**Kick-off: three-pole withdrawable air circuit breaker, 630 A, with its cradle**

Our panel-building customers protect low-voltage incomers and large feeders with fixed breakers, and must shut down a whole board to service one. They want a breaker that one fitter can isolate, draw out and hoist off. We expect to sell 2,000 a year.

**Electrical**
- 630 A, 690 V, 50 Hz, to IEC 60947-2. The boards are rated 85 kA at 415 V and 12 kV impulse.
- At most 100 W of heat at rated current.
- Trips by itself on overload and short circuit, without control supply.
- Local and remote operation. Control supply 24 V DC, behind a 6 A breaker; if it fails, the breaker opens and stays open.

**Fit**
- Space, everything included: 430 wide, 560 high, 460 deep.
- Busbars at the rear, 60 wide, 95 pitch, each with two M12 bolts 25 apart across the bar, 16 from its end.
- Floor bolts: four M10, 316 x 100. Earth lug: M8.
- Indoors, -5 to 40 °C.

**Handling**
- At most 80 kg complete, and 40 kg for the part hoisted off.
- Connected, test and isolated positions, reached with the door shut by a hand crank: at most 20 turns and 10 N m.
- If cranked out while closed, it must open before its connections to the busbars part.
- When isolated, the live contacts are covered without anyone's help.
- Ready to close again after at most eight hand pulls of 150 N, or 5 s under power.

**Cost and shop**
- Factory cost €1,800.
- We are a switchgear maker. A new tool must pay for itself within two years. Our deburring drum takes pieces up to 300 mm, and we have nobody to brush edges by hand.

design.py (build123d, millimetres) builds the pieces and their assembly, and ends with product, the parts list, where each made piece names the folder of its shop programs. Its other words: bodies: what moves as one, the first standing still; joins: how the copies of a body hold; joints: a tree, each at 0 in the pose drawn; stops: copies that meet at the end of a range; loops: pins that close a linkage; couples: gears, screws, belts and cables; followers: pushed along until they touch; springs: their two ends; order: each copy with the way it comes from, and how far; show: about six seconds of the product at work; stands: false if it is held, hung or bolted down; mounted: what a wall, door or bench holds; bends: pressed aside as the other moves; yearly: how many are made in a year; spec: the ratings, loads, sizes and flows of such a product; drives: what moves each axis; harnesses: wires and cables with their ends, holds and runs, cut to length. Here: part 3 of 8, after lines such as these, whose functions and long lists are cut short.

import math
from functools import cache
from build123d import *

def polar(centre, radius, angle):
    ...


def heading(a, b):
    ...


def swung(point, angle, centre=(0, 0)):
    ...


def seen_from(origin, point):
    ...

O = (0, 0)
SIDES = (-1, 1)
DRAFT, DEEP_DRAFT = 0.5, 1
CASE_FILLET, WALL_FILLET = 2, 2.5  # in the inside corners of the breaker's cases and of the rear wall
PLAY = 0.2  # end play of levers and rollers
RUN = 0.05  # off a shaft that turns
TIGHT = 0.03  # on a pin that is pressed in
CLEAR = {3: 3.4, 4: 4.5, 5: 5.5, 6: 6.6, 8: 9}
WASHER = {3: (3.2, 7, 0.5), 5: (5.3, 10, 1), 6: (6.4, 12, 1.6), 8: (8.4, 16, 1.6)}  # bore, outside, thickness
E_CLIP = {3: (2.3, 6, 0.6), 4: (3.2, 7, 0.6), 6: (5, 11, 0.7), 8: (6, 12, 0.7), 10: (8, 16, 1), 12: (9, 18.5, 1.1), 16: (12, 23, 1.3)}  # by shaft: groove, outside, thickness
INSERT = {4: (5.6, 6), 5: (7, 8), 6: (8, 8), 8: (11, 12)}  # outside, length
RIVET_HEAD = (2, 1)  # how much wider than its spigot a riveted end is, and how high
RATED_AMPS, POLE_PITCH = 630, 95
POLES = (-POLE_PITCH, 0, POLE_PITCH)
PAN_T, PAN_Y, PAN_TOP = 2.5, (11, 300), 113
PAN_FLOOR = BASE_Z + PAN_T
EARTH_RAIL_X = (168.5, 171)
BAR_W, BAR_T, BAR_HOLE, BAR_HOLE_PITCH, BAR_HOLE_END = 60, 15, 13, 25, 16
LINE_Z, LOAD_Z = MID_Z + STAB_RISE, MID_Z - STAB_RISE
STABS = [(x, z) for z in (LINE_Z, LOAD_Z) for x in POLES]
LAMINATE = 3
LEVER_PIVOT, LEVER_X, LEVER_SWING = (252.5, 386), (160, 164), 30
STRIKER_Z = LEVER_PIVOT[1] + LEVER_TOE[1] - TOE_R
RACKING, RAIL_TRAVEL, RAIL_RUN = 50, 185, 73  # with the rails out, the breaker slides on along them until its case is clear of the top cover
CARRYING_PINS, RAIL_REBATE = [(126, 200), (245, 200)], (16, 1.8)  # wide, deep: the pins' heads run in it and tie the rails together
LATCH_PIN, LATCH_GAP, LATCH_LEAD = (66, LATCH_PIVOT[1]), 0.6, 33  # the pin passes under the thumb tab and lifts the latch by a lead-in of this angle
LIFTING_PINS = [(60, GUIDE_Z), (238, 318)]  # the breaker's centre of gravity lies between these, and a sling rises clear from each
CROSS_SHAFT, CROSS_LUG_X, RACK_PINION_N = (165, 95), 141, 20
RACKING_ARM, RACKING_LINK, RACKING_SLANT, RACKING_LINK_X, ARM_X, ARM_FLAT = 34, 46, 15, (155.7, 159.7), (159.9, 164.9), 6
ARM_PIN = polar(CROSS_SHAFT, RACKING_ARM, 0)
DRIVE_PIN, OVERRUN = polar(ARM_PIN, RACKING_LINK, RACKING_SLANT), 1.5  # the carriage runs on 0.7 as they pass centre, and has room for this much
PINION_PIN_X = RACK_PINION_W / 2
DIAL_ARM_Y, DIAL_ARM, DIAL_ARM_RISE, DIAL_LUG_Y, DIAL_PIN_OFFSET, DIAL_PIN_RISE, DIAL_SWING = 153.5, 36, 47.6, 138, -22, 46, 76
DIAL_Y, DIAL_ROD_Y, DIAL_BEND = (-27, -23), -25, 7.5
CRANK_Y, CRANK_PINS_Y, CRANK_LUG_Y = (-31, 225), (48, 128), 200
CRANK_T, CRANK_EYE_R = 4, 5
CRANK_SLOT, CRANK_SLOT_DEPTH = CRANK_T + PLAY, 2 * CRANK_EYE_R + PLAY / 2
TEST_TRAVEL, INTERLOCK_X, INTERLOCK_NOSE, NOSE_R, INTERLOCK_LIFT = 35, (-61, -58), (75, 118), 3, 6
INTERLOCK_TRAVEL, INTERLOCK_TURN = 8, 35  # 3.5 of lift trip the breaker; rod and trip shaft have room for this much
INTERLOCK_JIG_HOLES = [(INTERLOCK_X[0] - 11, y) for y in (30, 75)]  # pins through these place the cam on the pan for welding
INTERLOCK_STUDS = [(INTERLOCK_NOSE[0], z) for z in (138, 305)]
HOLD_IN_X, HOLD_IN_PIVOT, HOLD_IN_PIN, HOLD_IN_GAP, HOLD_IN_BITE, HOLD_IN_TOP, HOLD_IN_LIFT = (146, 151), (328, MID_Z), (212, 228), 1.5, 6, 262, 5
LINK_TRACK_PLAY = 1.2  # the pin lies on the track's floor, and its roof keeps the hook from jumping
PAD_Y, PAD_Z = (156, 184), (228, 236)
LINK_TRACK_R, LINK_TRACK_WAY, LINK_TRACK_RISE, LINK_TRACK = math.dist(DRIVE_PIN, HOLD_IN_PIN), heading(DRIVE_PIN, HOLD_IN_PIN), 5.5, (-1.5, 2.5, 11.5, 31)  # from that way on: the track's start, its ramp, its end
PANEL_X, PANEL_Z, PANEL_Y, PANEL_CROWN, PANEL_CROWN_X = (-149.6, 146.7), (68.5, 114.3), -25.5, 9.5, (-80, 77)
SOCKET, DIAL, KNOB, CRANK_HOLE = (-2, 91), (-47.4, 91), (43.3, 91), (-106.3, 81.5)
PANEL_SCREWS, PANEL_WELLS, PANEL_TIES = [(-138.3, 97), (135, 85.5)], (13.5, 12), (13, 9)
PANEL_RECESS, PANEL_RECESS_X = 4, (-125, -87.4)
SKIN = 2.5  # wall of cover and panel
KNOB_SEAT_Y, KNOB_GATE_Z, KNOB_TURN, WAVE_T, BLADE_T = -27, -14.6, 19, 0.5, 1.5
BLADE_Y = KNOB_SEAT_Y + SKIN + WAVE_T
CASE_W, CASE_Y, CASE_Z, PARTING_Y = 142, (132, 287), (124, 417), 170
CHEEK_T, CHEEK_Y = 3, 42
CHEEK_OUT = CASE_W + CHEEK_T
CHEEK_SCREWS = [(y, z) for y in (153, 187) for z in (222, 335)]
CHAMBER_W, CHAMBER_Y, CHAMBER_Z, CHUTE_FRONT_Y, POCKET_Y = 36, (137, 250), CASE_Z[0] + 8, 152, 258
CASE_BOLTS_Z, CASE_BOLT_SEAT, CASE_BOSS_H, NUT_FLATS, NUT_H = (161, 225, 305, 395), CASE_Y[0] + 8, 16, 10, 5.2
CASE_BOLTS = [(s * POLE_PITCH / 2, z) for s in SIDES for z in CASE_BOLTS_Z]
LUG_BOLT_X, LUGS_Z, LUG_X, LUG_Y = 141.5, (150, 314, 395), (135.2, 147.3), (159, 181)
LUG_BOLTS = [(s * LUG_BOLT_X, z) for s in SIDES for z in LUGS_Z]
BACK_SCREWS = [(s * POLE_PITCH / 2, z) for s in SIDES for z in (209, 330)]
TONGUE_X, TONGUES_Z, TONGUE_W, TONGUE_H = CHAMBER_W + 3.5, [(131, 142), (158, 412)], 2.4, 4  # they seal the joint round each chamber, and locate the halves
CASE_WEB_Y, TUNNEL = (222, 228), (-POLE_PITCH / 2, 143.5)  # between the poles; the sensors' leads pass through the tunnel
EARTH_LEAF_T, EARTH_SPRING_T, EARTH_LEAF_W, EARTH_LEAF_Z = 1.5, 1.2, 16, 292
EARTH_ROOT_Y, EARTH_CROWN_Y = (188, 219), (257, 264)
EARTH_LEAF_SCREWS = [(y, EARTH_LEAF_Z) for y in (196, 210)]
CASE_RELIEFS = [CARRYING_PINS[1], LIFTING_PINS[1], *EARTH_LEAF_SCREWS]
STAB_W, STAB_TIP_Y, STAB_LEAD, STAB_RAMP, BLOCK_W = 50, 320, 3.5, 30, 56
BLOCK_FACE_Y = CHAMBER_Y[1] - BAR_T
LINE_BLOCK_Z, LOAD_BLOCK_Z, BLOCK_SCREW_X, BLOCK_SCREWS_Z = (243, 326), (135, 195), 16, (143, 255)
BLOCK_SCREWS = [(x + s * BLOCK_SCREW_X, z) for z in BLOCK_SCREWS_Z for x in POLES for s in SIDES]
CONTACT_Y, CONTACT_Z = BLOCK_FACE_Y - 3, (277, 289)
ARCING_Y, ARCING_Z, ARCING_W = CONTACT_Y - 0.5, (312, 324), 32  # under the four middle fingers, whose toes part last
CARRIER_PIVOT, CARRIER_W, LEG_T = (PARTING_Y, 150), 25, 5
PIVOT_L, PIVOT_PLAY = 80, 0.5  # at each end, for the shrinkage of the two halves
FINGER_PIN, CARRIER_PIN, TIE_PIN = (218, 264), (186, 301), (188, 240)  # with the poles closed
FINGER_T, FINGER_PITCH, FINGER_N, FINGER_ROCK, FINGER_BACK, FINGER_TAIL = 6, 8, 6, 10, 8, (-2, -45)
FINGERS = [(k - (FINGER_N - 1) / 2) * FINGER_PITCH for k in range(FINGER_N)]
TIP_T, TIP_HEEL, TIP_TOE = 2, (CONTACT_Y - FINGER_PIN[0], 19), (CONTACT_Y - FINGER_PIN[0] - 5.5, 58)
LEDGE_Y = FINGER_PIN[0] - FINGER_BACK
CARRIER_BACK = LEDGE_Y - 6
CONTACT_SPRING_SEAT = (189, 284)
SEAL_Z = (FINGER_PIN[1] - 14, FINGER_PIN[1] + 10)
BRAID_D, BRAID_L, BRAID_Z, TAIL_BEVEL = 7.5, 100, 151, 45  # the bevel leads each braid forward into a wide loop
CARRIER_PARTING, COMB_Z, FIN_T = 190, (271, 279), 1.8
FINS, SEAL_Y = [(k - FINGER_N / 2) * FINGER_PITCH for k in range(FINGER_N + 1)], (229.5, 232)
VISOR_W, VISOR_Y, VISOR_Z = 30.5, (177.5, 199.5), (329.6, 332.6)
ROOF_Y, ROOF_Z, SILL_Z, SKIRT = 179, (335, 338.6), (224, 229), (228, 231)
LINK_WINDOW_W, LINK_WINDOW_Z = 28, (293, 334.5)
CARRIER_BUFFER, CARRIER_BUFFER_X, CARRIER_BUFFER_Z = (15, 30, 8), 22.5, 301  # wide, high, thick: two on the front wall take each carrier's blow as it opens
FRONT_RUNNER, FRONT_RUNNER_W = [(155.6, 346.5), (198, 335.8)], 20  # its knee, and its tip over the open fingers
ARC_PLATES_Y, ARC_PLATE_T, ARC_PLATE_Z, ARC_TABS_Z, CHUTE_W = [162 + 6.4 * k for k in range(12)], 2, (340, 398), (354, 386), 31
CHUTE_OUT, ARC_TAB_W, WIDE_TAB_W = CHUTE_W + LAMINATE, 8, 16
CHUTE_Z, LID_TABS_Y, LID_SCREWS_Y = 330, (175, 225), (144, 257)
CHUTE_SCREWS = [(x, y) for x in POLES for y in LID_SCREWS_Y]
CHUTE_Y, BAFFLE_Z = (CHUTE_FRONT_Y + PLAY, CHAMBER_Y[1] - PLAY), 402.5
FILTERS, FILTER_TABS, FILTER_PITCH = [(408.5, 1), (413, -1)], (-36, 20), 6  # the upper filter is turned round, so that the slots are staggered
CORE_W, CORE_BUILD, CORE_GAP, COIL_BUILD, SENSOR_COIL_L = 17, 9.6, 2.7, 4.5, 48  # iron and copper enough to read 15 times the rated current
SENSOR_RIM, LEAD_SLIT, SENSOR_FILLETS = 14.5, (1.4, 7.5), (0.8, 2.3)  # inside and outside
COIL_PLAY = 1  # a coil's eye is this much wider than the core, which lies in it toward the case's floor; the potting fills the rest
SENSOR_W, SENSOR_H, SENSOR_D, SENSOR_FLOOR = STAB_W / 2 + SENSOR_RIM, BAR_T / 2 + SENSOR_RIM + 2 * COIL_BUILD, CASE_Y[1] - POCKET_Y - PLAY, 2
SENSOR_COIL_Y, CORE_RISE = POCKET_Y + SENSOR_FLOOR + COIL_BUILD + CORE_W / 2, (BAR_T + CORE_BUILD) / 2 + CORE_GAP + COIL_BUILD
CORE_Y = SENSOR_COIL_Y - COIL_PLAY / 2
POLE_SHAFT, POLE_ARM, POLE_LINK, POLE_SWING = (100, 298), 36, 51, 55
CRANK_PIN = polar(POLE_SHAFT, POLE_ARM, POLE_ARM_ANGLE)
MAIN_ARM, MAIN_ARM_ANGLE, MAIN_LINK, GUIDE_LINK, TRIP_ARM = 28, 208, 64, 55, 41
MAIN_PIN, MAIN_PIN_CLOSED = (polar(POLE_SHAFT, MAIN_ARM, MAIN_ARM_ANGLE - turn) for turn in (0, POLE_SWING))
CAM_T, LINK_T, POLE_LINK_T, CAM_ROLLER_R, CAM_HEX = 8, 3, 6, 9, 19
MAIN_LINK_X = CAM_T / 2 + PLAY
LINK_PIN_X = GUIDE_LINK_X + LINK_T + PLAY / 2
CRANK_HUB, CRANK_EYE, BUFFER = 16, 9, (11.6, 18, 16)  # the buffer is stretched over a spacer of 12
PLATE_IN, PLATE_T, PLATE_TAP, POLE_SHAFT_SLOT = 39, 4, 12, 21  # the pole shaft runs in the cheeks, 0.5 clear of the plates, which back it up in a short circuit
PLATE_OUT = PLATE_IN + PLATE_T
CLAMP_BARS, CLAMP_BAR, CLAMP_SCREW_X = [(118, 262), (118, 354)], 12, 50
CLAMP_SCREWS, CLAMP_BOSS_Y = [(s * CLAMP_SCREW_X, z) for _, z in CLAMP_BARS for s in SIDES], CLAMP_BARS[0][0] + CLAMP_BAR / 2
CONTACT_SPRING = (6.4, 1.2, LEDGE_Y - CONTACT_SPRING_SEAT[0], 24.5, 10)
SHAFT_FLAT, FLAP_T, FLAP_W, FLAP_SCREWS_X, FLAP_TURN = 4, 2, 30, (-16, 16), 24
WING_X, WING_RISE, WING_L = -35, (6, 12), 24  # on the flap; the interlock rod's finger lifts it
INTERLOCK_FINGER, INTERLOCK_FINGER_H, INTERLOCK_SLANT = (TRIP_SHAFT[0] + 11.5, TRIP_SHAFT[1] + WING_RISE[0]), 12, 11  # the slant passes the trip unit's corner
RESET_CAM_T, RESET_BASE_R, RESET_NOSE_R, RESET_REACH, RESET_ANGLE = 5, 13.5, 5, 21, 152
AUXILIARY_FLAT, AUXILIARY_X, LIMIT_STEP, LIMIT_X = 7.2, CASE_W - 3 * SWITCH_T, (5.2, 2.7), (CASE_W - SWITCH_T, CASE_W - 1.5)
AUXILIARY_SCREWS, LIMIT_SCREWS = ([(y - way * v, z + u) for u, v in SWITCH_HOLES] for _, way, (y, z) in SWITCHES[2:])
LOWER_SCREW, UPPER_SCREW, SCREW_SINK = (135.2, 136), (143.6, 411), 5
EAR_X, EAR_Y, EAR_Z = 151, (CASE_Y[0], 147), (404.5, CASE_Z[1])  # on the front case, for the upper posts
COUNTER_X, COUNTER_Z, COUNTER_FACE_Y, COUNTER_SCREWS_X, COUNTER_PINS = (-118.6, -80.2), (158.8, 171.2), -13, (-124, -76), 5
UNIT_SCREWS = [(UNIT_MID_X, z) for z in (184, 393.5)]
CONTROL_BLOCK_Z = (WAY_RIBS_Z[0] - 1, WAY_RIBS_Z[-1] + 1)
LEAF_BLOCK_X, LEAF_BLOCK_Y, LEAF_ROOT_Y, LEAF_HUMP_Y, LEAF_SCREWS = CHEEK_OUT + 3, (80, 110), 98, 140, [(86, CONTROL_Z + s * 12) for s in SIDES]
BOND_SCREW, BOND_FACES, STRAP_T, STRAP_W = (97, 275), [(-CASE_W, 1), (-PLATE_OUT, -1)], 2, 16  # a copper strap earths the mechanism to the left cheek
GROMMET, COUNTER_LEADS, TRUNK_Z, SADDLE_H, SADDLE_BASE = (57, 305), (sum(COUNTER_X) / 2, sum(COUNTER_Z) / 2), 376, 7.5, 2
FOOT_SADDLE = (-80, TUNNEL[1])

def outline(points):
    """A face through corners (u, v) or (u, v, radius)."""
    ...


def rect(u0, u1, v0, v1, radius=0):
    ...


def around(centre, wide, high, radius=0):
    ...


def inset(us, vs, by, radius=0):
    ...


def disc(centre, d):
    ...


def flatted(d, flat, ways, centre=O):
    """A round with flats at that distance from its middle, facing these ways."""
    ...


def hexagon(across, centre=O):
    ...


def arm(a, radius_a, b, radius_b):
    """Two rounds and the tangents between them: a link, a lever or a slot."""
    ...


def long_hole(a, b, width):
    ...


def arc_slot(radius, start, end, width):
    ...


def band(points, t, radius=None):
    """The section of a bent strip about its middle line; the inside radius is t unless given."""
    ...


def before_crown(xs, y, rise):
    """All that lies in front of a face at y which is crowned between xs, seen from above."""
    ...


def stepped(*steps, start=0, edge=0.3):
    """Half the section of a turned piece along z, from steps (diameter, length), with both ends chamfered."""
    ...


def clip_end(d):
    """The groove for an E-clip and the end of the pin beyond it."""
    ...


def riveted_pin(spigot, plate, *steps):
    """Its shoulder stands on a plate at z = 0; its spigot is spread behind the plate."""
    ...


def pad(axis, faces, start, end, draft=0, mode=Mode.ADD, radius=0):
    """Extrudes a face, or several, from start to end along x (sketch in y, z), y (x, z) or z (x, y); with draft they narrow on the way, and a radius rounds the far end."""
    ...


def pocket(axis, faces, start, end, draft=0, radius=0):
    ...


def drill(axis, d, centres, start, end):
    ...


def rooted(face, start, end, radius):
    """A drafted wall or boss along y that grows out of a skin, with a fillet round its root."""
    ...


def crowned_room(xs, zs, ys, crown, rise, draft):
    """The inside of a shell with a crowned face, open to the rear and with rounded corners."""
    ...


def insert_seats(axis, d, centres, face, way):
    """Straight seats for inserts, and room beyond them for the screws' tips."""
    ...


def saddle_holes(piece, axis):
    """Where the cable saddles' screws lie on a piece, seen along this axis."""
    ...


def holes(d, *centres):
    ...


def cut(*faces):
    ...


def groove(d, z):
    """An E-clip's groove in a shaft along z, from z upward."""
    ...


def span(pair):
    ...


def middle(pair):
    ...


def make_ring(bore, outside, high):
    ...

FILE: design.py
def make_cross_shaft():
    with BuildPart() as shaft:
        revolve(stepped((16 - RUN, 2 * ARM_X[1]), start=-ARM_X[1]), Axis.Z)
        for s in SIDES:
            pocket("z", [rect(-8, 8, side * ARM_FLAT, side * 9) for side in SIDES], s * ARM_X[0], s * ARM_X[1])
            drill("z", 6, [O], s * (ARM_X[1] - 14), s * ARM_X[1])
        for z in (CROSS_LUG_X + 1.1, -CROSS_LUG_X - 1.1 - E_CLIP[16][2]):
            groove(16, z)
        drill("x", 5, [(0, SOCKET[0] + PINION_PIN_X)], -9, 9)
        with Locations(Location((0, 0, DIAL[0] + DIAL_PIN_OFFSET), (0, 0, -DIAL_PIN_RISE))):
            Cylinder(2, 18, rotation=(0, 90, 0), mode=Mode.SUBTRACT)
    return shaft.part


def make_racking_arm():
    with BuildPart() as lever:
        with BuildSketch():
            add(arm(O, 14, (RACKING_ARM, 0), 9))
            cut(flatted(16.1, ARM_FLAT + 0.05, (90, 270)))
            holes(8, (RACKING_ARM, 0))
        extrude(amount=span(ARM_X) / 2, both=True)
    return lever.part


def make_arm_pin():
    return riveted_pin(8, span(ARM_X), (12 - RUN, ARM_X[0] - RACKING_LINK_X[0]))


def make_racking_link():
    """About the drive pin. The track at the top of its blade works a hold-in hook."""
    eye, low, high = seen_from(DRIVE_PIN, ARM_PIN), LINK_TRACK_R + LINK_TRACK_PLAY / 2, LINK_TRACK_R + LINK_TRACK_RISE + LINK_TRACK_PLAY / 2
    (start, foot, head, end), wide = (LINK_TRACK_WAY + angle for angle in LINK_TRACK), 6 + LINK_TRACK_PLAY
    blade = [polar(O, 10, start - 80), (*polar(O, high + 12, start - 4), 8), (*polar(O, high + 12, (start + end) / 2), 60), (*polar(O, high + 12, end + 4), 8),
             (*polar(O, low - 5, end + 4), 8), (*polar(O, low - 35, head + 3), 20), polar(O, 10, head + 90)]
    with BuildPart() as link:
        with BuildSketch():
            add([arm(O, 11, eye, 11), outline(blade)])
            cut(arc_slot(low, start, foot, wide), long_hole(polar(O, low, foot), polar(O, high, head), wide), arc_slot(high, head, end, wide))
            holes(10, O)
            holes(12, eye)
        extrude(amount=span(RACKING_LINK_X) / 2, both=True)
    return link.part


def make_hold_in_hook():
    (y, z), face, over, top, eye = HOLD_IN_PIVOT, PAD_Y[0] - HOLD_IN_GAP, PAD_Z[1] + 1, HOLD_IN_TOP, 12
    nose, bridge_end = PAD_Z[1] - HOLD_IN_BITE, PAD_Y[1] + 10
    with BuildPart() as hook:
        with BuildSketch():
            add(outline([(face - 16, nose + 4, 3), (face - 10, nose, 3), (face, nose), (face, over, 1), (bridge_end, over, 6), (bridge_end + 11, z - eye, 4), (y + eye, z - eye, 10),
                         (y + eye, z + eye, 10), (bridge_end + 50, z + eye, 30), (bridge_end + 8, top, 20), (face - 2, top, 10), (face - 16, top - 16, 10)]))
            holes(10, HOLD_IN_PIVOT)
            holes(6, HOLD_IN_PIN)
        extrude(amount=span(HOLD_IN_X) / 2, both=True)
    return hook.part


def make_hold_in_pad():
    with BuildPart() as block:
        extrude(rect(*PAD_Y, *PAD_Z), (HOLD_IN_X[1] - CHEEK_OUT) / 2, both=True)
    return block.part


def make_dial_rod():
    """Along y from the dial; its arm points to +x and lies on a pin of the cross shaft."""
    with BuildPart() as rod:
        with BuildLine():
            FilletPolyline((0, DIAL_ROD_Y), (0, DIAL_ARM_Y), (DIAL_ARM, DIAL_ARM_Y), radius=DIAL_BEND)
        with BuildSketch(Plane.XZ.offset(-DIAL_ROD_Y)):
            Circle(2.5)
        sweep()
    return rod.part


def make_interlock_cam():
    x, t, (nose_y, nose_z) = middle(INTERLOCK_X), span(INTERLOCK_X), INTERLOCK_NOSE
    top, root, foot = nose_z - NOSE_R + INTERLOCK_LIFT, nose_z - NOSE_R * math.sqrt(2), PAN_FLOOR + 2 * t
    half, front, rear = top - root, 17, nose_y + 13
    notches = [corner for y in (nose_y, nose_y - TEST_TRAVEL, nose_y - RACKING) for corner in ((y + half, top), (y, root, 2), (y - half, top))]
    with BuildPart() as cam:
        pad("x", outline([(front, foot), (rear, foot), (rear, top, 2), *notches, (notches[-1][0] - 6.5, top - 6.5, 0.3), (front, top - 6.5, 1)]), *INTERLOCK_X)
        pad("y", band([(x, foot), (x, PAN_FLOOR + t / 2), (x - 20, PAN_FLOOR + t / 2)], t), front, rear)
        drill("z", 5, INTERLOCK_JIG_HOLES, PAN_FLOOR, PAN_FLOOR + t)
    return cam.part


def make_interlock_rod():
    x, t, (y, z), (finger, top) = middle(INTERLOCK_X), span(INTERLOCK_X), INTERLOCK_NOSE, INTERLOCK_FINGER
    tip, under, flat = z - NOSE_R * math.sqrt(2), top - INTERLOCK_FINGER_H, finger + INTERLOCK_SLANT + 6
    with BuildPart() as rod:
        with BuildSketch(Plane.YZ.offset(INTERLOCK_X[0])):
            add(outline([(y, tip, NOSE_R), (y + 8, tip + 9), (y + 8, top, 4), (flat, top), (flat, under), (y - 8, under, 4), (y - 8, tip + 9)]))
            cut(*[arm((y, stud - INTERLOCK_TRAVEL), 3.1, (y, stud - 0.1), 3.1) for _, stud in INTERLOCK_STUDS])
        extrude(amount=t)
        pad("z", band([(x, flat), (x, finger + INTERLOCK_SLANT), (x + INTERLOCK_SLANT, finger), (WING_X + FLAP_T, finger)], t), under, top)
    return rod.part


def make_interlock_stud():
    """Pressed into the left plate, whose face is z = 0."""
    reach = -INTERLOCK_X[1] - PLATE_OUT - PLAY / 2
    with BuildPart() as stud:
        revolve(stepped((6 + TIGHT, PLATE_T), (10, reach), (6 - RUN, span(INTERLOCK_X) + PLAY), *clip_end(6), start=-PLATE_T), Axis.Z)
    return stud.part


def make_position_dial():
    (face, back), grip = DIAL_Y, DIAL_ROD_Y + 5
    with BuildPart() as dial:
        pad("y", disc(O, 21.6), back, face, 1)
        pad("y", outline([(-2.2, -10), (2.2, -10), (1.2, 10), (-1.2, 10)]).rotate(Axis.Z, 4), face, face - 3, 2)
        pocket("y", disc(O, 17.6), back, DIAL_ROD_Y, 1, 0.8)
        pocket("y", rect(-0.7, 0.7, -7.8, -4.9, 0.5).rotate(Axis.Z, 4), DIAL_ROD_Y, face - 1.4, 1)
        pad("y", disc(O, 9.4), DIAL_ROD_Y, PAN_Y[0] - PLAY, DRAFT)
        pocket("y", disc(O, 5.6), PAN_Y[0], grip, DRAFT)
        drill("y", 4.9, [O], DIAL_ROD_Y, grip)
    return dial.part


def finger_recess(wall):
    """Round the crank's grip, seen from above, with this much wall behind it."""
    shift = wall * (math.sqrt(2) - 1)
    left, right = ([(x + s * 3, PANEL_Y - 1), (x + s * 3, PANEL_Y + wall), (x + s * shift, PANEL_Y + wall, wall / 2), (x + s * (shift - PANEL_RECESS), PANEL_Y + PANEL_RECESS + wall, SKIN / 2 + wall)]
                   for s, x in zip(SIDES, PANEL_RECESS_X))
    return outline(left[::-1] + right)


def make_racking_panel():
    front, back, recess, arch_foot = PANEL_Y - PANEL_CROWN - 1, PAN_Y[0], PANEL_Y + PANEL_RECESS + SKIN, (CRANK_HOLE[0], PANEL_Z[0])
    with BuildPart() as panel:
        pad("y", rect(*PANEL_X, *PANEL_Z), back, front, DRAFT)
        cut(crowned_room(PANEL_X, PANEL_Z, (PANEL_Y, back), PANEL_CROWN_X, PANEL_CROWN, DRAFT))
        pad("y", outline([(PANEL_X[1] - 1, 70.5), (154, 70.5, 3), (154, 85, 1), (PANEL_X[1] - 1, 85)]), back, back - SKIN, DRAFT)  # sealing lug
        pad("y", [rect(PANEL_X[1] - 1, 153, z - 0.75, z + 0.75) for z in (79, 83)], back - SKIN, back - 2 * SKIN, DRAFT)
        pad("z", finger_recess(SKIN), PANEL_Z[0] + 1, PANEL_Z[1] - 1)
        with BuildPart():  # an arch on the lower wall leads the crank
            pad("y", long_hole(CRANK_HOLE, arch_foot, 21.6), recess, 0, DRAFT)
            pocket("y", long_hole(CRANK_HOLE, arch_foot, 18.4), 0, recess, DRAFT)
            split(bisect_by=Plane.XY.offset(PANEL_Z[0] + 1))
        pocket("z", finger_recess(0), 70.8, 112)
        pocket("y", disc(CRANK_HOLE, 17.4), PANEL_Y, recess, DRAFT)
        for centre, d in ((SOCKET, 21.8), (DIAL, 26.5), (KNOB, 35)):
            rooted(disc(centre, d), front, KNOB_SEAT_Y + SKIN, 1)
        pocket("y", [disc(SOCKET, 17.8), disc(DIAL, 22.5)], front, KNOB_SEAT_Y + SKIN, DRAFT)  # the dial's rim ends behind its well, and its gate runs free
        pocket("y", disc(KNOB, 30.8), front, KNOB_SEAT_Y, DRAFT)
        drill("y", 8.2, [KNOB], KNOB_SEAT_Y, KNOB_SEAT_Y + SKIN)
        pad("y", disc((KNOB[0] - 28, KNOB[1] - 7.5), 4.2), front, -21, DRAFT)  # stops the lock blade
        for centre, d, tie, wall in zip(PANEL_SCREWS, PANEL_WELLS, PANEL_TIES, (PANEL_X[0] + 1, PANEL_X[1] - 1)):
            pad("y", disc(centre, d + 4), PANEL_Y, back, DRAFT)
            pad("y", rect(centre[0], wall, centre[1] - tie / 2, centre[1] + tie / 2), PANEL_Y, back, DRAFT)
            fillet(panel.edges().filter_by(lambda edge: edge.length > 25 and abs(edge.center().X - wall) < 5 and abs(abs(edge.center().Z - centre[1]) - tie / 2) < 0.3), 1)
            pocket("y", disc(centre, d), PANEL_Y, back - SKIN, DRAFT)
        drill("y", CLEAR[5], PANEL_SCREWS, back - SKIN, back)
        pocket("z", before_crown(PANEL_CROWN_X, PANEL_Y, PANEL_CROWN), *PANEL_Z)
    return panel.part


def make_lock_knob():
    face, top = KNOB_SEAT_Y - 4.5, KNOB_SEAT_Y - 12
    with BuildPart() as knob:
        pad("y", disc(O, 30), KNOB_SEAT_Y, top, 1)  # the bar ends on the rim
        fillet(knob.edges().group_by(Axis.Y)[0], 1.5)
        pad("y", rect(-20, 20, KNOB_GATE_Z, 20), KNOB_SEAT_Y, top, 1, Mode.INTERSECT)  # a flat underneath keeps the gate off the well
        pocket("y", [rect(s * 3.1, s * 20, -20, 20) for s in SIDES], top, face, 1)
        pocket("y", disc(O, 26), KNOB_SEAT_Y, face + 2, 1, 0.8)
        pocket("y", [rect(-1.2, 1.2, s * 4.2, s * 12, 1) for s in SIDES], face + 2, top + 2, 1)
        pad("y", disc(O, 8.1), face + 2, BLADE_Y, DRAFT)
        pad("y", flatted(8, 3, (90 - KNOB_TURN, 270 - KNOB_TURN)), BLADE_Y, BLADE_Y + BLADE_T)
        pocket("y", disc(O, 3.5), BLADE_Y + BLADE_T, top + 2, DRAFT)
    return knob.part


def make_lock_blade():
    with BuildPart() as blade:
        with BuildSketch():
            add([arm(O, 5.5, (SOCKET[0] - KNOB[0], 0), 5.5), disc(O, 18)])
            cut(flatted(8.1, 3.05, (90, 270)))
        extrude(amount=BLADE_T)
    return blade.part


def make_crank_grip():
    """Along z from its pin; the three links of the crank lie in line when it is stowed."""
    length = CRANK_PINS_Y[0] - CRANK_Y[0]
    with BuildPart() as grip:
        revolve(stepped((16, length + CRANK_EYE_R), start=-length, edge=0.8), Axis.Z)
        pocket("z", around(O, CRANK_SLOT, 18), CRANK_EYE_R - CRANK_SLOT_DEPTH, CRANK_EYE_R)
        drill("x", 4, [O], -8, 8)
    return grip.part


def make_crank_arm():
    length, r = span(CRANK_PINS_Y), CRANK_EYE_R
    with BuildPart() as link:
        with BuildSketch():
            add(outline([(-r, -r), (length + r, -r, r), (length + r, r), (-r, r, r)]))  # the square corners stop the folds
            holes(4.1, O)
            holes(4, (length, 0))
        extrude(amount=CRANK_T / 2, both=True)
    return link.part


def make_crank_shank():
    with BuildPart() as shank:
        pad("z", hexagon(10), -CRANK_EYE_R, CRANK_Y[1] - CRANK_PINS_Y[1])
        pocket("z", around(O, 12, CRANK_SLOT), -CRANK_EYE_R, CRANK_SLOT_DEPTH - CRANK_EYE_R)
        drill("y", 4.1, [O], -6, 6)
    return shank.part


# ---------------------------------------------------------------- Breaker cases and poles

def between_poles(*spans, wide=9):
    return [around((s * POLE_PITCH / 2, middle(zs)), wide, span(zs), 3) for s in SIDES for zs in spans]


def tongues(play=0):
    """Along the floor of each chamber and up both its sides, with a gap for the carrier's pivot."""
    floors = [around((x, CASE_Z[0] + 4), 2 * TONGUE_X + TONGUE_W + play, TONGUE_W + play, 1) for x in POLES]
    return floors + [around((x + s * TONGUE_X, middle(zs)), TONGUE_W + play, span(zs) + play, 1) for x in POLES for s in SIDES for zs in TONGUES_Z]


def case_half(end, floor, rooms, web):
    """What both halves share: the block from the parting, three chambers with cored walls between them, the bolts' lugs, and the seats of the carriers' pins and cheeks' inserts.
    Slides form the sides and the top, which are flat."""
    (low, high), lug = CASE_Z, LUG_Y[end > PARTING_Y]
    ends = [131, *[z + s * CASE_BOSS_H / 2 for z in CASE_BOLTS_Z for s in SIDES], 412]
    pad("x", outline([(PARTING_Y, low), (end, low + abs(end - PARTING_Y) * math.tan(math.radians(DRAFT))), (end, high), (PARTING_Y, high)]), -CASE_W, CASE_W)
    pocket("y", [rect(x - CHAMBER_W, x + CHAMBER_W, *zs, 3) for x in POLES for zs in rooms], PARTING_Y, floor, DRAFT, CASE_FILLET)
    pocket("y", between_poles(*zip(ends[::2], ends[1::2])), PARTING_Y, web, DRAFT, CASE_FILLET)
    for x in POLES:
        drill("x", 10.2, [CARRIER_PIVOT], x - PIVOT_L / 2 - PIVOT_PLAY, x + PIVOT_L / 2 + PIVOT_PLAY)
    for s in SIDES:
        pad("x", [rect(PARTING_Y, lug, z - CASE_BOSS_H / 2, z + CASE_BOSS_H / 2) for z in LUGS_Z], s * CASE_W, s * LUG_X[1])
        drill("x", INSERT[6][0], [(y, z) for y, z in CHEEK_SCREWS if (y > PARTING_Y) == (end > PARTING_Y)], s * (CASE_W - 8.5), s * CASE_W)
    pocket("y", [disc(bolt, CLEAR[6]) for bolt in LUG_BOLTS], PARTING_Y, lug, DRAFT)


def make_front_case():
    front = CASE_Y[0]
    with BuildPart() as case:
        case_half(front, CHAMBER_Y[0], [(CHAMBER_Z, SILL_Z[0]), (SILL_Z[1], ROOF_Z[0])], front + 8)
        for s in SIDES:
            pad("x", rect(*EAR_Y, *EAR_Z), s * CASE_W, s * EAR_X, DRAFT)
        pad("y", [around(centre, 2 * (CLAMP_SCREW_X - PLATE_OUT) - PLAY, 16, 2) for centre in CLAMP_SCREWS], front, CLAMP_BOSS_Y, DRAFT)
        pad("y", tongues(), PARTING_Y, PARTING_Y + TONGUE_H, 2)
        pad("y", disc(FOOT_SADDLE, 10), CHAMBER_Y[0], CHAMBER_Y[0] + 8, 2)  # keeps a saddle's screw out of the chamber
        pocket("y", [rect(x - CHAMBER_W, x + CHAMBER_W, 325, CASE_Z[1] + 5, 3) for x in POLES], PARTING_Y, CHUTE_FRONT_Y, DRAFT, CASE_FILLET)
        pad("y", [rect(x - VISOR_W, x + VISOR_W, *ROOF_Z, 1) for x in POLES], CHUTE_FRONT_Y, ROOF_Y, DRAFT)
        pocket("y", [around((x, middle(SILL_Z)), 2 * CHAMBER_W, span(SILL_Z) + 10) for x in POLES], PARTING_Y, CHUTE_FRONT_Y + 2, DRAFT)
        pad("y", [around((x, middle(SILL_Z)), 2 * CARRIER_W - 1, span(SILL_Z), 1) for x in POLES], CHUTE_FRONT_Y + 2, ROOF_Y, DRAFT)
        pocket("y", [around((x, middle(LINK_WINDOW_Z)), LINK_WINDOW_W, span(LINK_WINDOW_Z), 3) for x in POLES], CHAMBER_Y[0] + CASE_FILLET, front, DRAFT)  # for cranks and links
        pocket("y", [rect(x + s * 4.5, x + s * 36, 341, 411, 3) for x in POLES for s in SIDES], front, CHUTE_FRONT_Y - 5, DRAFT, CASE_FILLET)
        pocket("z", [disc(screw, 3.6) for screw in CHUTE_SCREWS[::2]], CASE_Z[1], CASE_Z[1] - 12, DRAFT)
        pocket("y", around(TUNNEL, 7.4, 12, 3), front + 8 + CASE_FILLET, front, DRAFT)
        pocket("y", [disc(bolt, CLEAR[6] + 0.6) for bolt in CASE_BOLTS], PARTING_Y, CASE_BOLT_SEAT, DRAFT)
        pocket("y", [disc(bolt, WASHER[6][1] + 0.6) for bolt in CASE_BOLTS], front, CASE_BOLT_SEAT, DRAFT)
        for s in SIDES:
            pocket("x", [rect(front - 1, LUG_Y[0], z - 6.5, z + 6.5) for z in LUGS_Z], s * CASE_W, s * LUG_X[0])
        drill("y", INSERT[5][0], [(s * UPPER_SCREW[0], UPPER_SCREW[1]) for s in SIDES], front, front + INSERT[5][1] + 0.5)
        insert_seats("y", 6, CLAMP_SCREWS, CLAMP_BOSS_Y, 1)
        pocket("y", [disc(hole, 2.4) for hole in saddle_holes("Front case", "y")], front, front + 9, DRAFT)
    return case.part

def make_rear_case():
    rear = CASE_Y[1]
    wells = [rect(x - SENSOR_W - 0.5, x + SENSOR_W + 0.5, *zs, 3) for x in POLES for zs in ((131, LOAD_Z + SENSOR_H + 0.5), (LOAD_Z + SENSOR_H + 5.5, 327))]
    with BuildPart() as case:
        case_half(rear, CHAMBER_Y[1], [(CHAMBER_Z, CASE_Z[1] + 5)], CASE_WEB_Y[0])
        ledges = [rect(x + s * (CHUTE_W + 0.2), x + s * (CHAMBER_W + 2), CHUTE_Z - 6, CHUTE_Z) for x in POLES for s in SIDES]  # the chutes stand on these
        pad("y", ledges, CHAMBER_Y[1], CHAMBER_Y[1] - 20, DRAFT)
        pocket("y", [disc(screw, CLEAR[8]) for screw in BLOCK_SCREWS] + [around(stab, STAB_W + 0.8, BAR_T + 0.8) for stab in STABS], POCKET_Y, CHAMBER_Y[1], DRAFT)
        pocket("y", wells + [rect(x + s * 4.5, x + s * (SENSOR_W + 0.5), 332, 411, 3) for x in POLES for s in SIDES], rear, POCKET_Y, DRAFT, CASE_FILLET)
        pocket("y", between_poles((131, 204), (214, 325), (335, 411)), rear, CASE_WEB_Y[1], DRAFT, CASE_FILLET)
        pocket("y", [around(bolt, NUT_FLATS + 1.3, 14, 2) for bolt in CASE_BOLTS], rear, CASE_WEB_Y[1], DRAFT)  # they keep the nuts from turning
        pocket("y", [disc(bolt, CLEAR[6] + 0.8) for bolt in CASE_BOLTS], PARTING_Y, CASE_WEB_Y[1], DRAFT)
        pocket("y", around(TUNNEL, 7.4, 12, 3), CASE_WEB_Y[0] - CASE_FILLET, CASE_WEB_Y[1], DRAFT)
        pocket("y", around(TUNNEL, 7.6, 12.2, 3), CASE_WEB_Y[1] + CASE_FILLET, CASE_WEB_Y[1], DRAFT)
        pocket("y", around((0, TUNNEL[1]), POLE_PITCH + 30, 12), rear, rear - 9, DRAFT)  # notches for the sensors' leads
        pocket("z", [disc(screw, 3.6) for screw in CHUTE_SCREWS[1::2]], CASE_Z[1], CASE_Z[1] - 12, DRAFT)
        pocket("y", [disc(screw, 3.6) for screw in BACK_SCREWS], rear, rear - 12, DRAFT)
        pocket("y", tongues(PLAY), PARTING_Y, PARTING_Y + TONGUE_H + 0.5, 2)
        for s in SIDES:  # room for the lug bolts' nuts, two riveted ends and two screws' tips
            pocket("x", [around((LUG_Y[1] + 4, z), 8, NUT_FLATS + 0.4) for z in LUGS_Z], s * CASE_W, s * LUG_X[0])
            drill("x", 11, CASE_RELIEFS, s * CASE_W, s * (CASE_W - 3))
    return case.part


def make_back_plate():
    with BuildPart() as plate:
        with BuildSketch():
            add(inset((-CASE_W, CASE_W), CASE_Z, 1.2, 2))
            cut(*[around(stab, STAB_W + 1, BAR_T + 1) for stab in STABS])
            holes(CLEAR[4], *BACK_SCREWS)
        extrude(amount=LAMINATE)
    return plate.part


def cheek(s, flange_x, flange_top):
    """A side plate of the breaker, with its front flange and the striker that lifts the shutter."""
    x, front, rear = s * (CASE_W + CHEEK_T / 2), CHEEK_Y + 2 * CHEEK_T, 292
    top = STRIKER_Z - 2 * CHEEK_T
    faces = sorted((s * CASE_W, s * CHEEK_OUT))
    pad("x", outline([(front, CASE_Z[0]), (rear, CASE_Z[0], 4), (rear, top), (140, top, 6), (112, 405, 6), (front, 405)]), *faces)
    pocket("x", [rect(75, 125, 215, 262, 8), *[around((PARTING_Y, z), span(LUG_Y) + 18, CASE_BOSS_H + 1, 2) for z in LUGS_Z[:2]]], *faces)
    pad("z", band([(x, front), (x, CHEEK_Y + CHEEK_T / 2), (s * flange_x, CHEEK_Y + CHEEK_T / 2)], CHEEK_T), CASE_Z[0], flange_top)
    pad("y", band([(x, top), (x, STRIKER_Z - CHEEK_T / 2), (s * (LEVER_X[1] + 2), STRIKER_Z - CHEEK_T / 2)], CHEEK_T), 258, rear)
    drill("x", CLEAR[6], CHEEK_SCREWS, *faces)
    drill("x", 8, [*CARRYING_PINS, *LIFTING_PINS, LATCH_PIN], *faces)
    drill("x", 5, EARTH_LEAF_SCREWS, *faces)
    drill("x", 14, [POLE_SHAFT], *faces)
    drill("y", 5, [(s * LOWER_SCREW[0], LOWER_SCREW[1])], CHEEK_Y, CHEEK_Y + CHEEK_T)


def make_right_cheek():
    with BuildPart() as plate:
        cheek(1, 122, 150)
        drill("x", 3, AUXILIARY_SCREWS + LIMIT_SCREWS + saddle_holes("Right cheek", "x"), CASE_W, CHEEK_OUT)
        drill("x", 4, LEAF_SCREWS, CASE_W, CHEEK_OUT)
        pocket("x", rect(LEAF_ROOT_Y - 3.2, LEAF_ROOT_Y + 3.2, CONTROL_BLOCK_Z[0], CASE_Z[1], 0.5), CASE_W, CHEEK_OUT)
    return plate.part


def make_left_cheek():
    with BuildPart() as plate:
        cheek(-1, 69, 402)
        pocket("y", rect(-124, -82, 215, 365, 8), CHEEK_Y, CHEEK_Y + CHEEK_T)  # for the trip unit's leads
        drill("y", 4, [*UNIT_SCREWS, *[(x, middle(COUNTER_Z)) for x in COUNTER_SCREWS_X]], CHEEK_Y, CHEEK_Y + CHEEK_T)
        drill("y", 12, [COUNTER_LEADS], CHEEK_Y, CHEEK_Y + CHEEK_T)
        drill("x", 3, saddle_holes("Left cheek", "x"), -CHEEK_OUT, -CASE_W)
        drill("x", 5, [BOND_SCREW], -CHEEK_OUT, -CASE_W)
    return plate.part


def make_earth_leaf():
    """Screwed to a cheek, whose face is x = 0; it slides on the cradle's earth rail from connected to well beyond isolated."""
    t = EARTH_LEAF_T
    root, crown = EARTH_SPRING_T + t / 2, EARTH_RAIL_X[0] - CHEEK_OUT - t / 2
    line = [*[(root, y) for y in EARTH_ROOT_Y], *[(crown, y) for y in EARTH_CROWN_Y], (crown - 5, EARTH_CROWN_Y[1] + 9)]
    with BuildPart() as leaf:
        extrude(band(line, t, 2), EARTH_LEAF_W / 2, both=True)
        drill("x", CLEAR[5], [(y, 0) for y, _ in EARTH_LEAF_SCREWS], 0, root + t)
    return leaf.part


def make_earth_spring():
    """It lies under the leaf and presses its crown on the rail with 50 N."""
    t, (front, bend) = EARTH_SPRING_T, EARTH_ROOT_Y
    knee, under = (t / 2, bend + 2), (EARTH_RAIL_X[0] - CHEEK_OUT - EARTH_LEAF_T, middle(EARTH_CROWN_Y))
    with BuildPart() as spring:
        extrude(band([(t / 2, front), knee, polar(under, t / 2, heading(knee, under) + 90)], t, 5), EARTH_LEAF_W / 2, both=True)
        drill("x", CLEAR[5], [(y, 0) for y, _ in EARTH_LEAF_SCREWS], 0, t)
    return spring.part


def make_bond_strap():
    (y, z), (left, right) = BOND_SCREW, (x + way * STRAP_T / 2 for x, way in BOND_FACES)
    with BuildPart() as strap:
        pad("y", band([(left, z + STRAP_W / 2), (left, z - 25), (right, z - 25), (right, z + STRAP_W / 2)], STRAP_T), y - STRAP_W / 2, y + STRAP_W / 2)
        drill("x", CLEAR[5], [BOND_SCREW], -CASE_W, -PLATE_OUT)
    return strap.part


def make_stab():
    half, length = BAR_T / 2, STAB_TIP_Y - CHAMBER_Y[1]
    nose = half - STAB_LEAD * math.tan(math.radians(STAB_RAMP))
    with BuildPart() as stab:
        extrude(outline([(0, -half), (length - STAB_LEAD, -half), (length, -nose), (length, nose), (length - STAB_LEAD, half), (0, half)]), STAB_W / 2, both=True)
    return stab.part


def contact_block(zs, screws_z):
    with BuildPart() as block:
        with BuildSketch():
            add(rect(-BLOCK_W / 2, BLOCK_W / 2, 0, span(zs)))
            holes(8, *[(s * BLOCK_SCREW_X, screws_z - zs[0]) for s in SIDES])
        extrude(amount=BAR_T)
    return block.part


def make_line_block():
    return contact_block(LINE_BLOCK_Z, BLOCK_SCREWS_Z[1])


def make_load_block():
    return contact_block(LOAD_BLOCK_Z, BLOCK_SCREWS_Z[0])


def make_fixed_contact():
    with BuildPart() as contact:
        extrude(around(O, FINGER_N * FINGER_PITCH, span(CONTACT_Z), 1), BLOCK_FACE_Y - CONTACT_Y)
    return contact.part


def make_arcing_contact():
    with BuildPart() as contact:
        extrude(around(O, ARCING_W, span(ARCING_Z), 1), BLOCK_FACE_Y - ARCING_Y)
    return contact.part


def make_arc_runner():
    """Its forked foot takes the arc off the arcing contact."""
    t = BLOCK_FACE_Y - CONTACT_Y
    with BuildPart() as runner:
        extrude(band([(CONTACT_Y + t / 2, 309), (CONTACT_Y + t / 2, 334), (245, 346), (245, ARC_PLATE_Z[1])], t), FINGER_N * FINGER_PITCH / 2, both=True)
        pocket("x", around((ARCING_Z[0], 0), 2 * span(ARCING_Z) + PLAY, ARCING_W + PLAY, 1), CONTACT_Y, BLOCK_FACE_Y)
    return runner.part


def carrier_holes(s, mode):
    pad("z", [disc(CARRIER_PIN, 8.46), disc(TIE_PIN, 8.46), disc((201.5, 239), 7)], s * CARRIER_W, 0, DRAFT, mode)


def link_slots(mode):
    pad("x", [rect(289, 315, s * (MAIN_LINK_X - 0.45), s * (MAIN_LINK_X + POLE_LINK_T + 0.45)) for s in SIDES], 170, 198, DRAFT, mode)


def make_carrier():
    """As it stands with the poles closed; its sketch lies in y, z and its width along z."""
    (seat_y, seat_z), back, parting = CONTACT_SPRING_SEAT, CARRIER_BACK, CARRIER_PARTING
    (brim, wall), (under, over) = VISOR_Y, VISOR_Z
    visor = [(back, over - 1.6), (parting, over + 0.3), (brim, over), (brim, under), (wall, under - 1.2)]
    with BuildPart() as carrier:
        extrude(outline([(179, 231, 4), (parting, 230), (LEDGE_Y, 231), (LEDGE_Y, 243), (back, 248), *visor, (wall, 311.2), (parting, 311), (176.5, 310, 7),
                         (176.5, 293), (185, 290), (185, 279), (194, 275), (194, 252), (179, 249)]), CARRIER_W, both=True)
        for s in SIDES:
            pad("z", outline([(back, 296), *visor, (wall, 296)]), s * CARRIER_W, s * VISOR_W, DEEP_DRAFT)
            carrier_holes(s, Mode.SUBTRACT)
        link_slots(Mode.SUBTRACT)
        comb = [around((middle(COMB_Z), x), span(COMB_Z), FIN_T) for x in FINS]  # spaces the fingers
        pad("x", comb, back, 224, DRAFT)
        pocket("x", [disc((seat_z, x), CONTACT_SPRING[0] + 0.4) for x in FINGERS], back, seat_y, DRAFT)
    return carrier.part


def make_gas_seal():
    """It hangs on the fingers' pin, under the carrier's comb: its fins close the gaps between the fingers and prop the pin against the carrier, and its apron closes the gap behind them."""
    z, (root, back) = FINGER_PIN[1], SEAL_Y
    with BuildPart() as seal:
        pad("x", rect(*SEAL_Z, -CARRIER_W - 2, CARRIER_W + 2, 2), root, back, 1)
        pad("x", [around((z, x), 2 * (COMB_Z[0] - z), FIN_T) for x in FINS], root, CARRIER_BACK, DRAFT)
        drill("z", 8.1, [FINGER_PIN], -CARRIER_W, CARRIER_W)
    return seal.part


def make_carrier_leg():
    with BuildPart() as leg:
        with BuildSketch():
            add([arm(CARRIER_PIVOT, 12, (196, 245), 20), arm((196, 245), 20, CARRIER_PIN, 10), arm((196, 245), 20, FINGER_PIN, 10)])
            holes(10, CARRIER_PIVOT)
            holes(8, CARRIER_PIN, TIE_PIN, FINGER_PIN)
        extrude(amount=LEG_T / 2, both=True)
    return leg.part


def make_contact_finger():
    """About its pin, as it stands when closed; with the poles open its back lies on the carrier's ledge."""
    tail = [polar(FINGER_TAIL, s * (FINGER_TAIL[0] + FINGER_BACK) / math.cos(math.radians(TAIL_BEVEL)), -TAIL_BEVEL) for s in SIDES]
    back = [swung(point, FINGER_ROCK) for point in ((-FINGER_BACK, 26), *tail)]
    heel, toe = ((u - TIP_T, v) for u, v in (TIP_HEEL, TIP_TOE))
    with BuildPart() as finger:
        with BuildSketch():
            add(outline([(*back[0], 4), *back[1:], (9.5, -12, 20), (9.5, 3, 8), (7.5, 12, 3), heel, toe, (-2, toe[1], 3)]))
            holes(8.1, O)
        extrude(amount=FINGER_T / 2, both=True)
    return finger.part


def make_finger_tip():
    with BuildPart() as tip:
        extrude(outline([TIP_HEEL, TIP_TOE, (TIP_TOE[0] - TIP_T, TIP_TOE[1]), (TIP_HEEL[0] - TIP_T, TIP_HEEL[1])]), FINGER_T / 2, both=True)
    return tip.part


def make_contact_spring():
    return coil_spring(*CONTACT_SPRING)


def coil_spring(outside, wire, fitted, *_):
    return make_ring(outside - 2 * wire, outside, fitted)


def hooked_spring(outside, wire, fitted, *_):
    r = (outside - wire) / 2
    with BuildPart() as piece:
        with BuildSketch(Plane.XY.offset(r)):
            add(disc((r, 0), wire))
        revolve(axis=Axis((0, 0, r), (0, 1, 0)), revolution_arc=270)
        pad("z", rect(-r, wire / 2, -0.6 * wire, 0.6 * wire), 2 * r - 0.4 * wire, 2 * r + 0.6 * wire)
        revolve(Plane.XZ * rect(r - wire / 2, r + wire / 2, 2 * r - 0.4 * wire, fitted / 2), Axis.Z)
        split(bisect_by=Plane.XY)
        mirror(about=Plane.XY.offset(fitted / 2))
    return piece.part


def make_arc_plate():
    """Its four tabs are staked outside the chute's walls."""
    (low, high), (wider, proud) = ARC_PLATE_Z, RIVET_HEAD
    with BuildPart() as plate:
        with BuildSketch():
            add(outline([(-CHUTE_W, low), (-25, low), (0, low + 36, 3), (25, low), (CHUTE_W, low), (CHUTE_W, high), (-CHUTE_W, high)]))
            add([around((0, z), 2 * CHUTE_OUT, ARC_TAB_W) for z in ARC_TABS_Z])
            add([around((s * (CHUTE_OUT + proud / 2), z), proud, ARC_TAB_W + wider) for s in SIDES for z in ARC_TABS_Z])
        extrude(amount=ARC_PLATE_T / 2, both=True)
    return plate.part


def make_front_runner():
    """Its tongue takes the arc off the open fingers and draws it forward under all the plates."""
    (y, _), top = FRONT_RUNNER[0], ARC_PLATE_Z[1]
    with BuildPart() as runner:
        pad("x", band([(y, top), *FRONT_RUNNER], ARC_PLATE_T), -FRONT_RUNNER_W / 2, FRONT_RUNNER_W / 2)
        with BuildSketch(Plane.XZ.offset(-y)):
            add([rect(-CHUTE_W, CHUTE_W, ARC_TABS_Z[0] - ARC_TAB_W / 2, top), *[around((0, z), 2 * CHUTE_OUT, ARC_TAB_W) for z in ARC_TABS_Z]])
        extrude(amount=ARC_PLATE_T / 2, both=True)
    return runner.part


def make_carrier_buffer():
    with BuildPart() as buffer:
        extrude(around(O, *CARRIER_BUFFER[:2], 2), CARRIER_BUFFER[2])
    return buffer.part


def make_chute_wall():
    """The arc plates tie two of these together, with the tabs of runner, baffle and filters caught in their slots, so that a chute lifts out whole."""
    (front, rear), top, faces, slot = CHUTE_Y, CASE_Z[1], (-LAMINATE / 2, LAMINATE / 2), (ARC_PLATE_T + PLAY, ARC_TAB_W + PLAY)
    lid_tabs = [(y + s * WIDE_TAB_W / 2, z) for y in LID_TABS_Y for s in SIDES for z in (top + LAMINATE, top)[::s]]
    with BuildPart() as wall:
        pad("z", outline([(front, SKIRT[1], 1), (front, top, 1), *lid_tabs, (rear, top, 1), (rear, CHUTE_Z, 1), (SKIRT[0], CHUTE_Z, 1), (*SKIRT, 4)]), *faces, 1)
        pocket("z", [around((y, z), *slot) for y in (FRONT_RUNNER[0][0], *ARC_PLATES_Y) for z in ARC_TABS_Z], *faces, 1)
        pocket("z", [around((middle(CHUTE_Y) + way * tab, z), *slot[::-1]) for z, way in FILTERS for tab in FILTER_TABS], *faces, 1)
        pocket("z", [around((y, BAFFLE_Z), WIDE_TAB_W + PLAY, LAMINATE + PLAY) for y in LID_TABS_Y], *faces, 1)
    return wall.part


def chute_vents():
    return [long_hole((-23.5, middle(ys)), (23.5, middle(ys)), 3) for ys in zip(ARC_PLATES_Y, ARC_PLATES_Y[1:])]


def make_chute_baffle():
    """It keeps the arc from joining again above the plates."""
    with BuildPart() as baffle:
        with BuildSketch():
            add([rect(-CHUTE_W, CHUTE_W, *CHUTE_Y), *[around((0, y), 2 * CHUTE_OUT, WIDE_TAB_W) for y in LID_TABS_Y]])
            holes(2.2, *[(s * CHUTE_W, y + side * (WIDE_TAB_W + 2.2) / 2) for s in SIDES for y in LID_TABS_Y for side in SIDES])  # reliefs at the tabs' roots
            cut(*chute_vents())
        extrude(amount=LAMINATE / 2, both=True)
    return baffle.part


def make_chute_filter():
    """Two of these cool the gas before it leaves."""
    rows = [(k - 7.25) * FILTER_PITCH for k in range(15)]
    with BuildPart() as plate:
        with BuildSketch():
            add([around(O, 2 * CHUTE_W, span(CHUTE_Y), 1), *[around((0, y), 2 * CHUTE_OUT, ARC_TAB_W) for y in FILTER_TABS]])
            cut(*[long_hole((s * 3.5, y), (s * 25.5, y), 2.5) for s in SIDES for y in rows])
        extrude(amount=ARC_PLATE_T / 2, both=True)
    return plate.part


def make_chute_lid():
    wall = CHUTE_W + LAMINATE / 2
    with BuildPart() as lid:
        with BuildSketch():
            add(rect(-42, 42, LID_SCREWS_Y[0] - 8, LID_SCREWS_Y[1] + 8, 3))
            cut(*[long_hole((s * wall, y - 9), (s * wall, y + 9), LAMINATE + 0.1) for s in SIDES for y in LID_TABS_Y])
            cut(*chute_vents())
            holes(CLEAR[4], *[(0, y) for y in LID_SCREWS_Y])
        extrude(amount=LAMINATE)
    return lid.part


def round_stab(by, coils=0):
    """An outline that far clear of a stab, with room for so many builds of coil above and below it."""
    return around(O, STAB_W + 2 * by, BAR_T + 2 * (by + coils * COIL_BUILD), by)


def sensor_trough(top):
    pad("z", round_stab(SENSOR_RIM - 1.5, 2), SENSOR_D, SENSOR_FLOOR, DRAFT)
    pocket("z", round_stab(2.3), SENSOR_FLOOR, SENSOR_D, DRAFT)
    fillet(edges().group_by(Axis.Z)[0], SENSOR_FILLETS[0])
    split(bisect_by=Plane.XY.offset(top), keep=Keep.BOTTOM)


def lead_slit():
    """The two leads leave the lower coil here."""
    wide, deep = LEAD_SLIT
    pocket("z", around((0, SENSOR_H), wide, 6), SENSOR_D, SENSOR_D - deep, DRAFT)


def make_sensor_case():
    with BuildPart() as case:
        pad("z", round_stab(SENSOR_RIM, 2), SENSOR_D, 0, DRAFT, radius=SENSOR_FILLETS[1])
        pocket("z", round_stab(0.7), 0, SENSOR_D, DRAFT)
        with BuildPart(mode=Mode.SUBTRACT):
            sensor_trough(SENSOR_D)
        lead_slit()
    return case.part


def make_sensor_winding():
    """One of two coils, along z, on the long limbs of the core."""
    with BuildPart() as winding:
        with BuildSketch():
            add(around(O, CORE_W + 2 * COIL_BUILD, CORE_BUILD + 2 * COIL_BUILD, COIL_BUILD))
            cut(around(O, CORE_W + COIL_PLAY, CORE_BUILD + COIL_PLAY))
        extrude(amount=SENSOR_COIL_L / 2, both=True)
    return winding.part


def make_sensor_core():
    """Half of a cut core."""
    with BuildPart() as core:
        pad("z", round_stab(CORE_GAP + CORE_BUILD, 1), -CORE_W / 2, CORE_W / 2)
        pocket("z", round_stab(CORE_GAP, 1), -CORE_W / 2, CORE_W / 2)
        split(bisect_by=Plane.YZ)
    return core.part


def make_sensor_potting():
    halves = [Location((0, 0, CORE_Y - POCKET_Y), (0, 0, turn)) * make_sensor_core() for turn in (0, 180)]
    coils = [Location((0, s * CORE_RISE, SENSOR_COIL_Y - POCKET_Y), (0, 90, 0)) * make_sensor_winding() for s in SIDES]
    with BuildPart() as potting:
        sensor_trough(SENSOR_D - 0.5)
        cut(*coils)
        cut(*halves)
        lead_slit()
    return potting.part


# ---------------------------------------------------------------- Pole shaft and toggle

def make_pole_shaft():
    shoulder = CASE_W - 1 - PLAY / 2
    with BuildPart() as shaft:
        revolve(stepped((12 - RUN, 7), (20, 2 * shoulder), (12 - RUN, 7), start=-shoulder - 7, edge=0.8), Axis.Z)
        pocket("z", rect(-11, -AUXILIARY_FLAT, -10, 10), AUXILIARY_X, CASE_W)
    return shaft.part


def make_pole_crank():
    eyes = [seen_from(POLE_SHAFT, pin) for pin in (CRANK_PIN, MAIN_PIN)]
    with BuildPart() as crank:
        with BuildSketch():
            add([arm(O, CRANK_HUB, eye, CRANK_EYE) for eye in eyes])
            holes(20.1, O)
            holes(8, *eyes)
        extrude(amount=CAM_T / 2, both=True)
    return crank.part


def make_reset_cam():
    """Open underneath, where the closing release slides in."""
    with BuildPart() as cam:
        with BuildSketch():
            add(arm(O, RESET_BASE_R, (RESET_REACH - RESET_NOSE_R, 0), RESET_NOSE_R))
            holes(20.1, O)
            with PolarLocations(RESET_BASE_R, 1, DOWN - RESET_ANGLE):
                Rectangle(18, 2 * RESET_BASE_R, mode=Mode.SUBTRACT)
        extrude(amount=RESET_CAM_T / 2, both=True)
    return cam.part


def plain_link(length, half_width, t, bore=8):
    with BuildPart() as link:
        with BuildSketch():
            add(arm(O, half_width, (length, 0), half_width))
            holes(bore, O, (length, 0))
        extrude(amount=t / 2, both=True)
    return link.part


def make_pole_link():
    return plain_link(POLE_LINK, 10, POLE_LINK_T, 8.1)


def make_main_link():
    return plain_link(MAIN_LINK, 8, LINK_T)


def make_guide_link():
    return plain_link(GUIDE_LINK, 8, LINK_T)


def make_link_pin():
    with BuildPart() as pin:
        revolve(stepped((12, 1.5), (8 - RUN, 2 * LINK_PIN_X), *clip_end(8), start=-1.5), Axis.Z)
    return pin.part
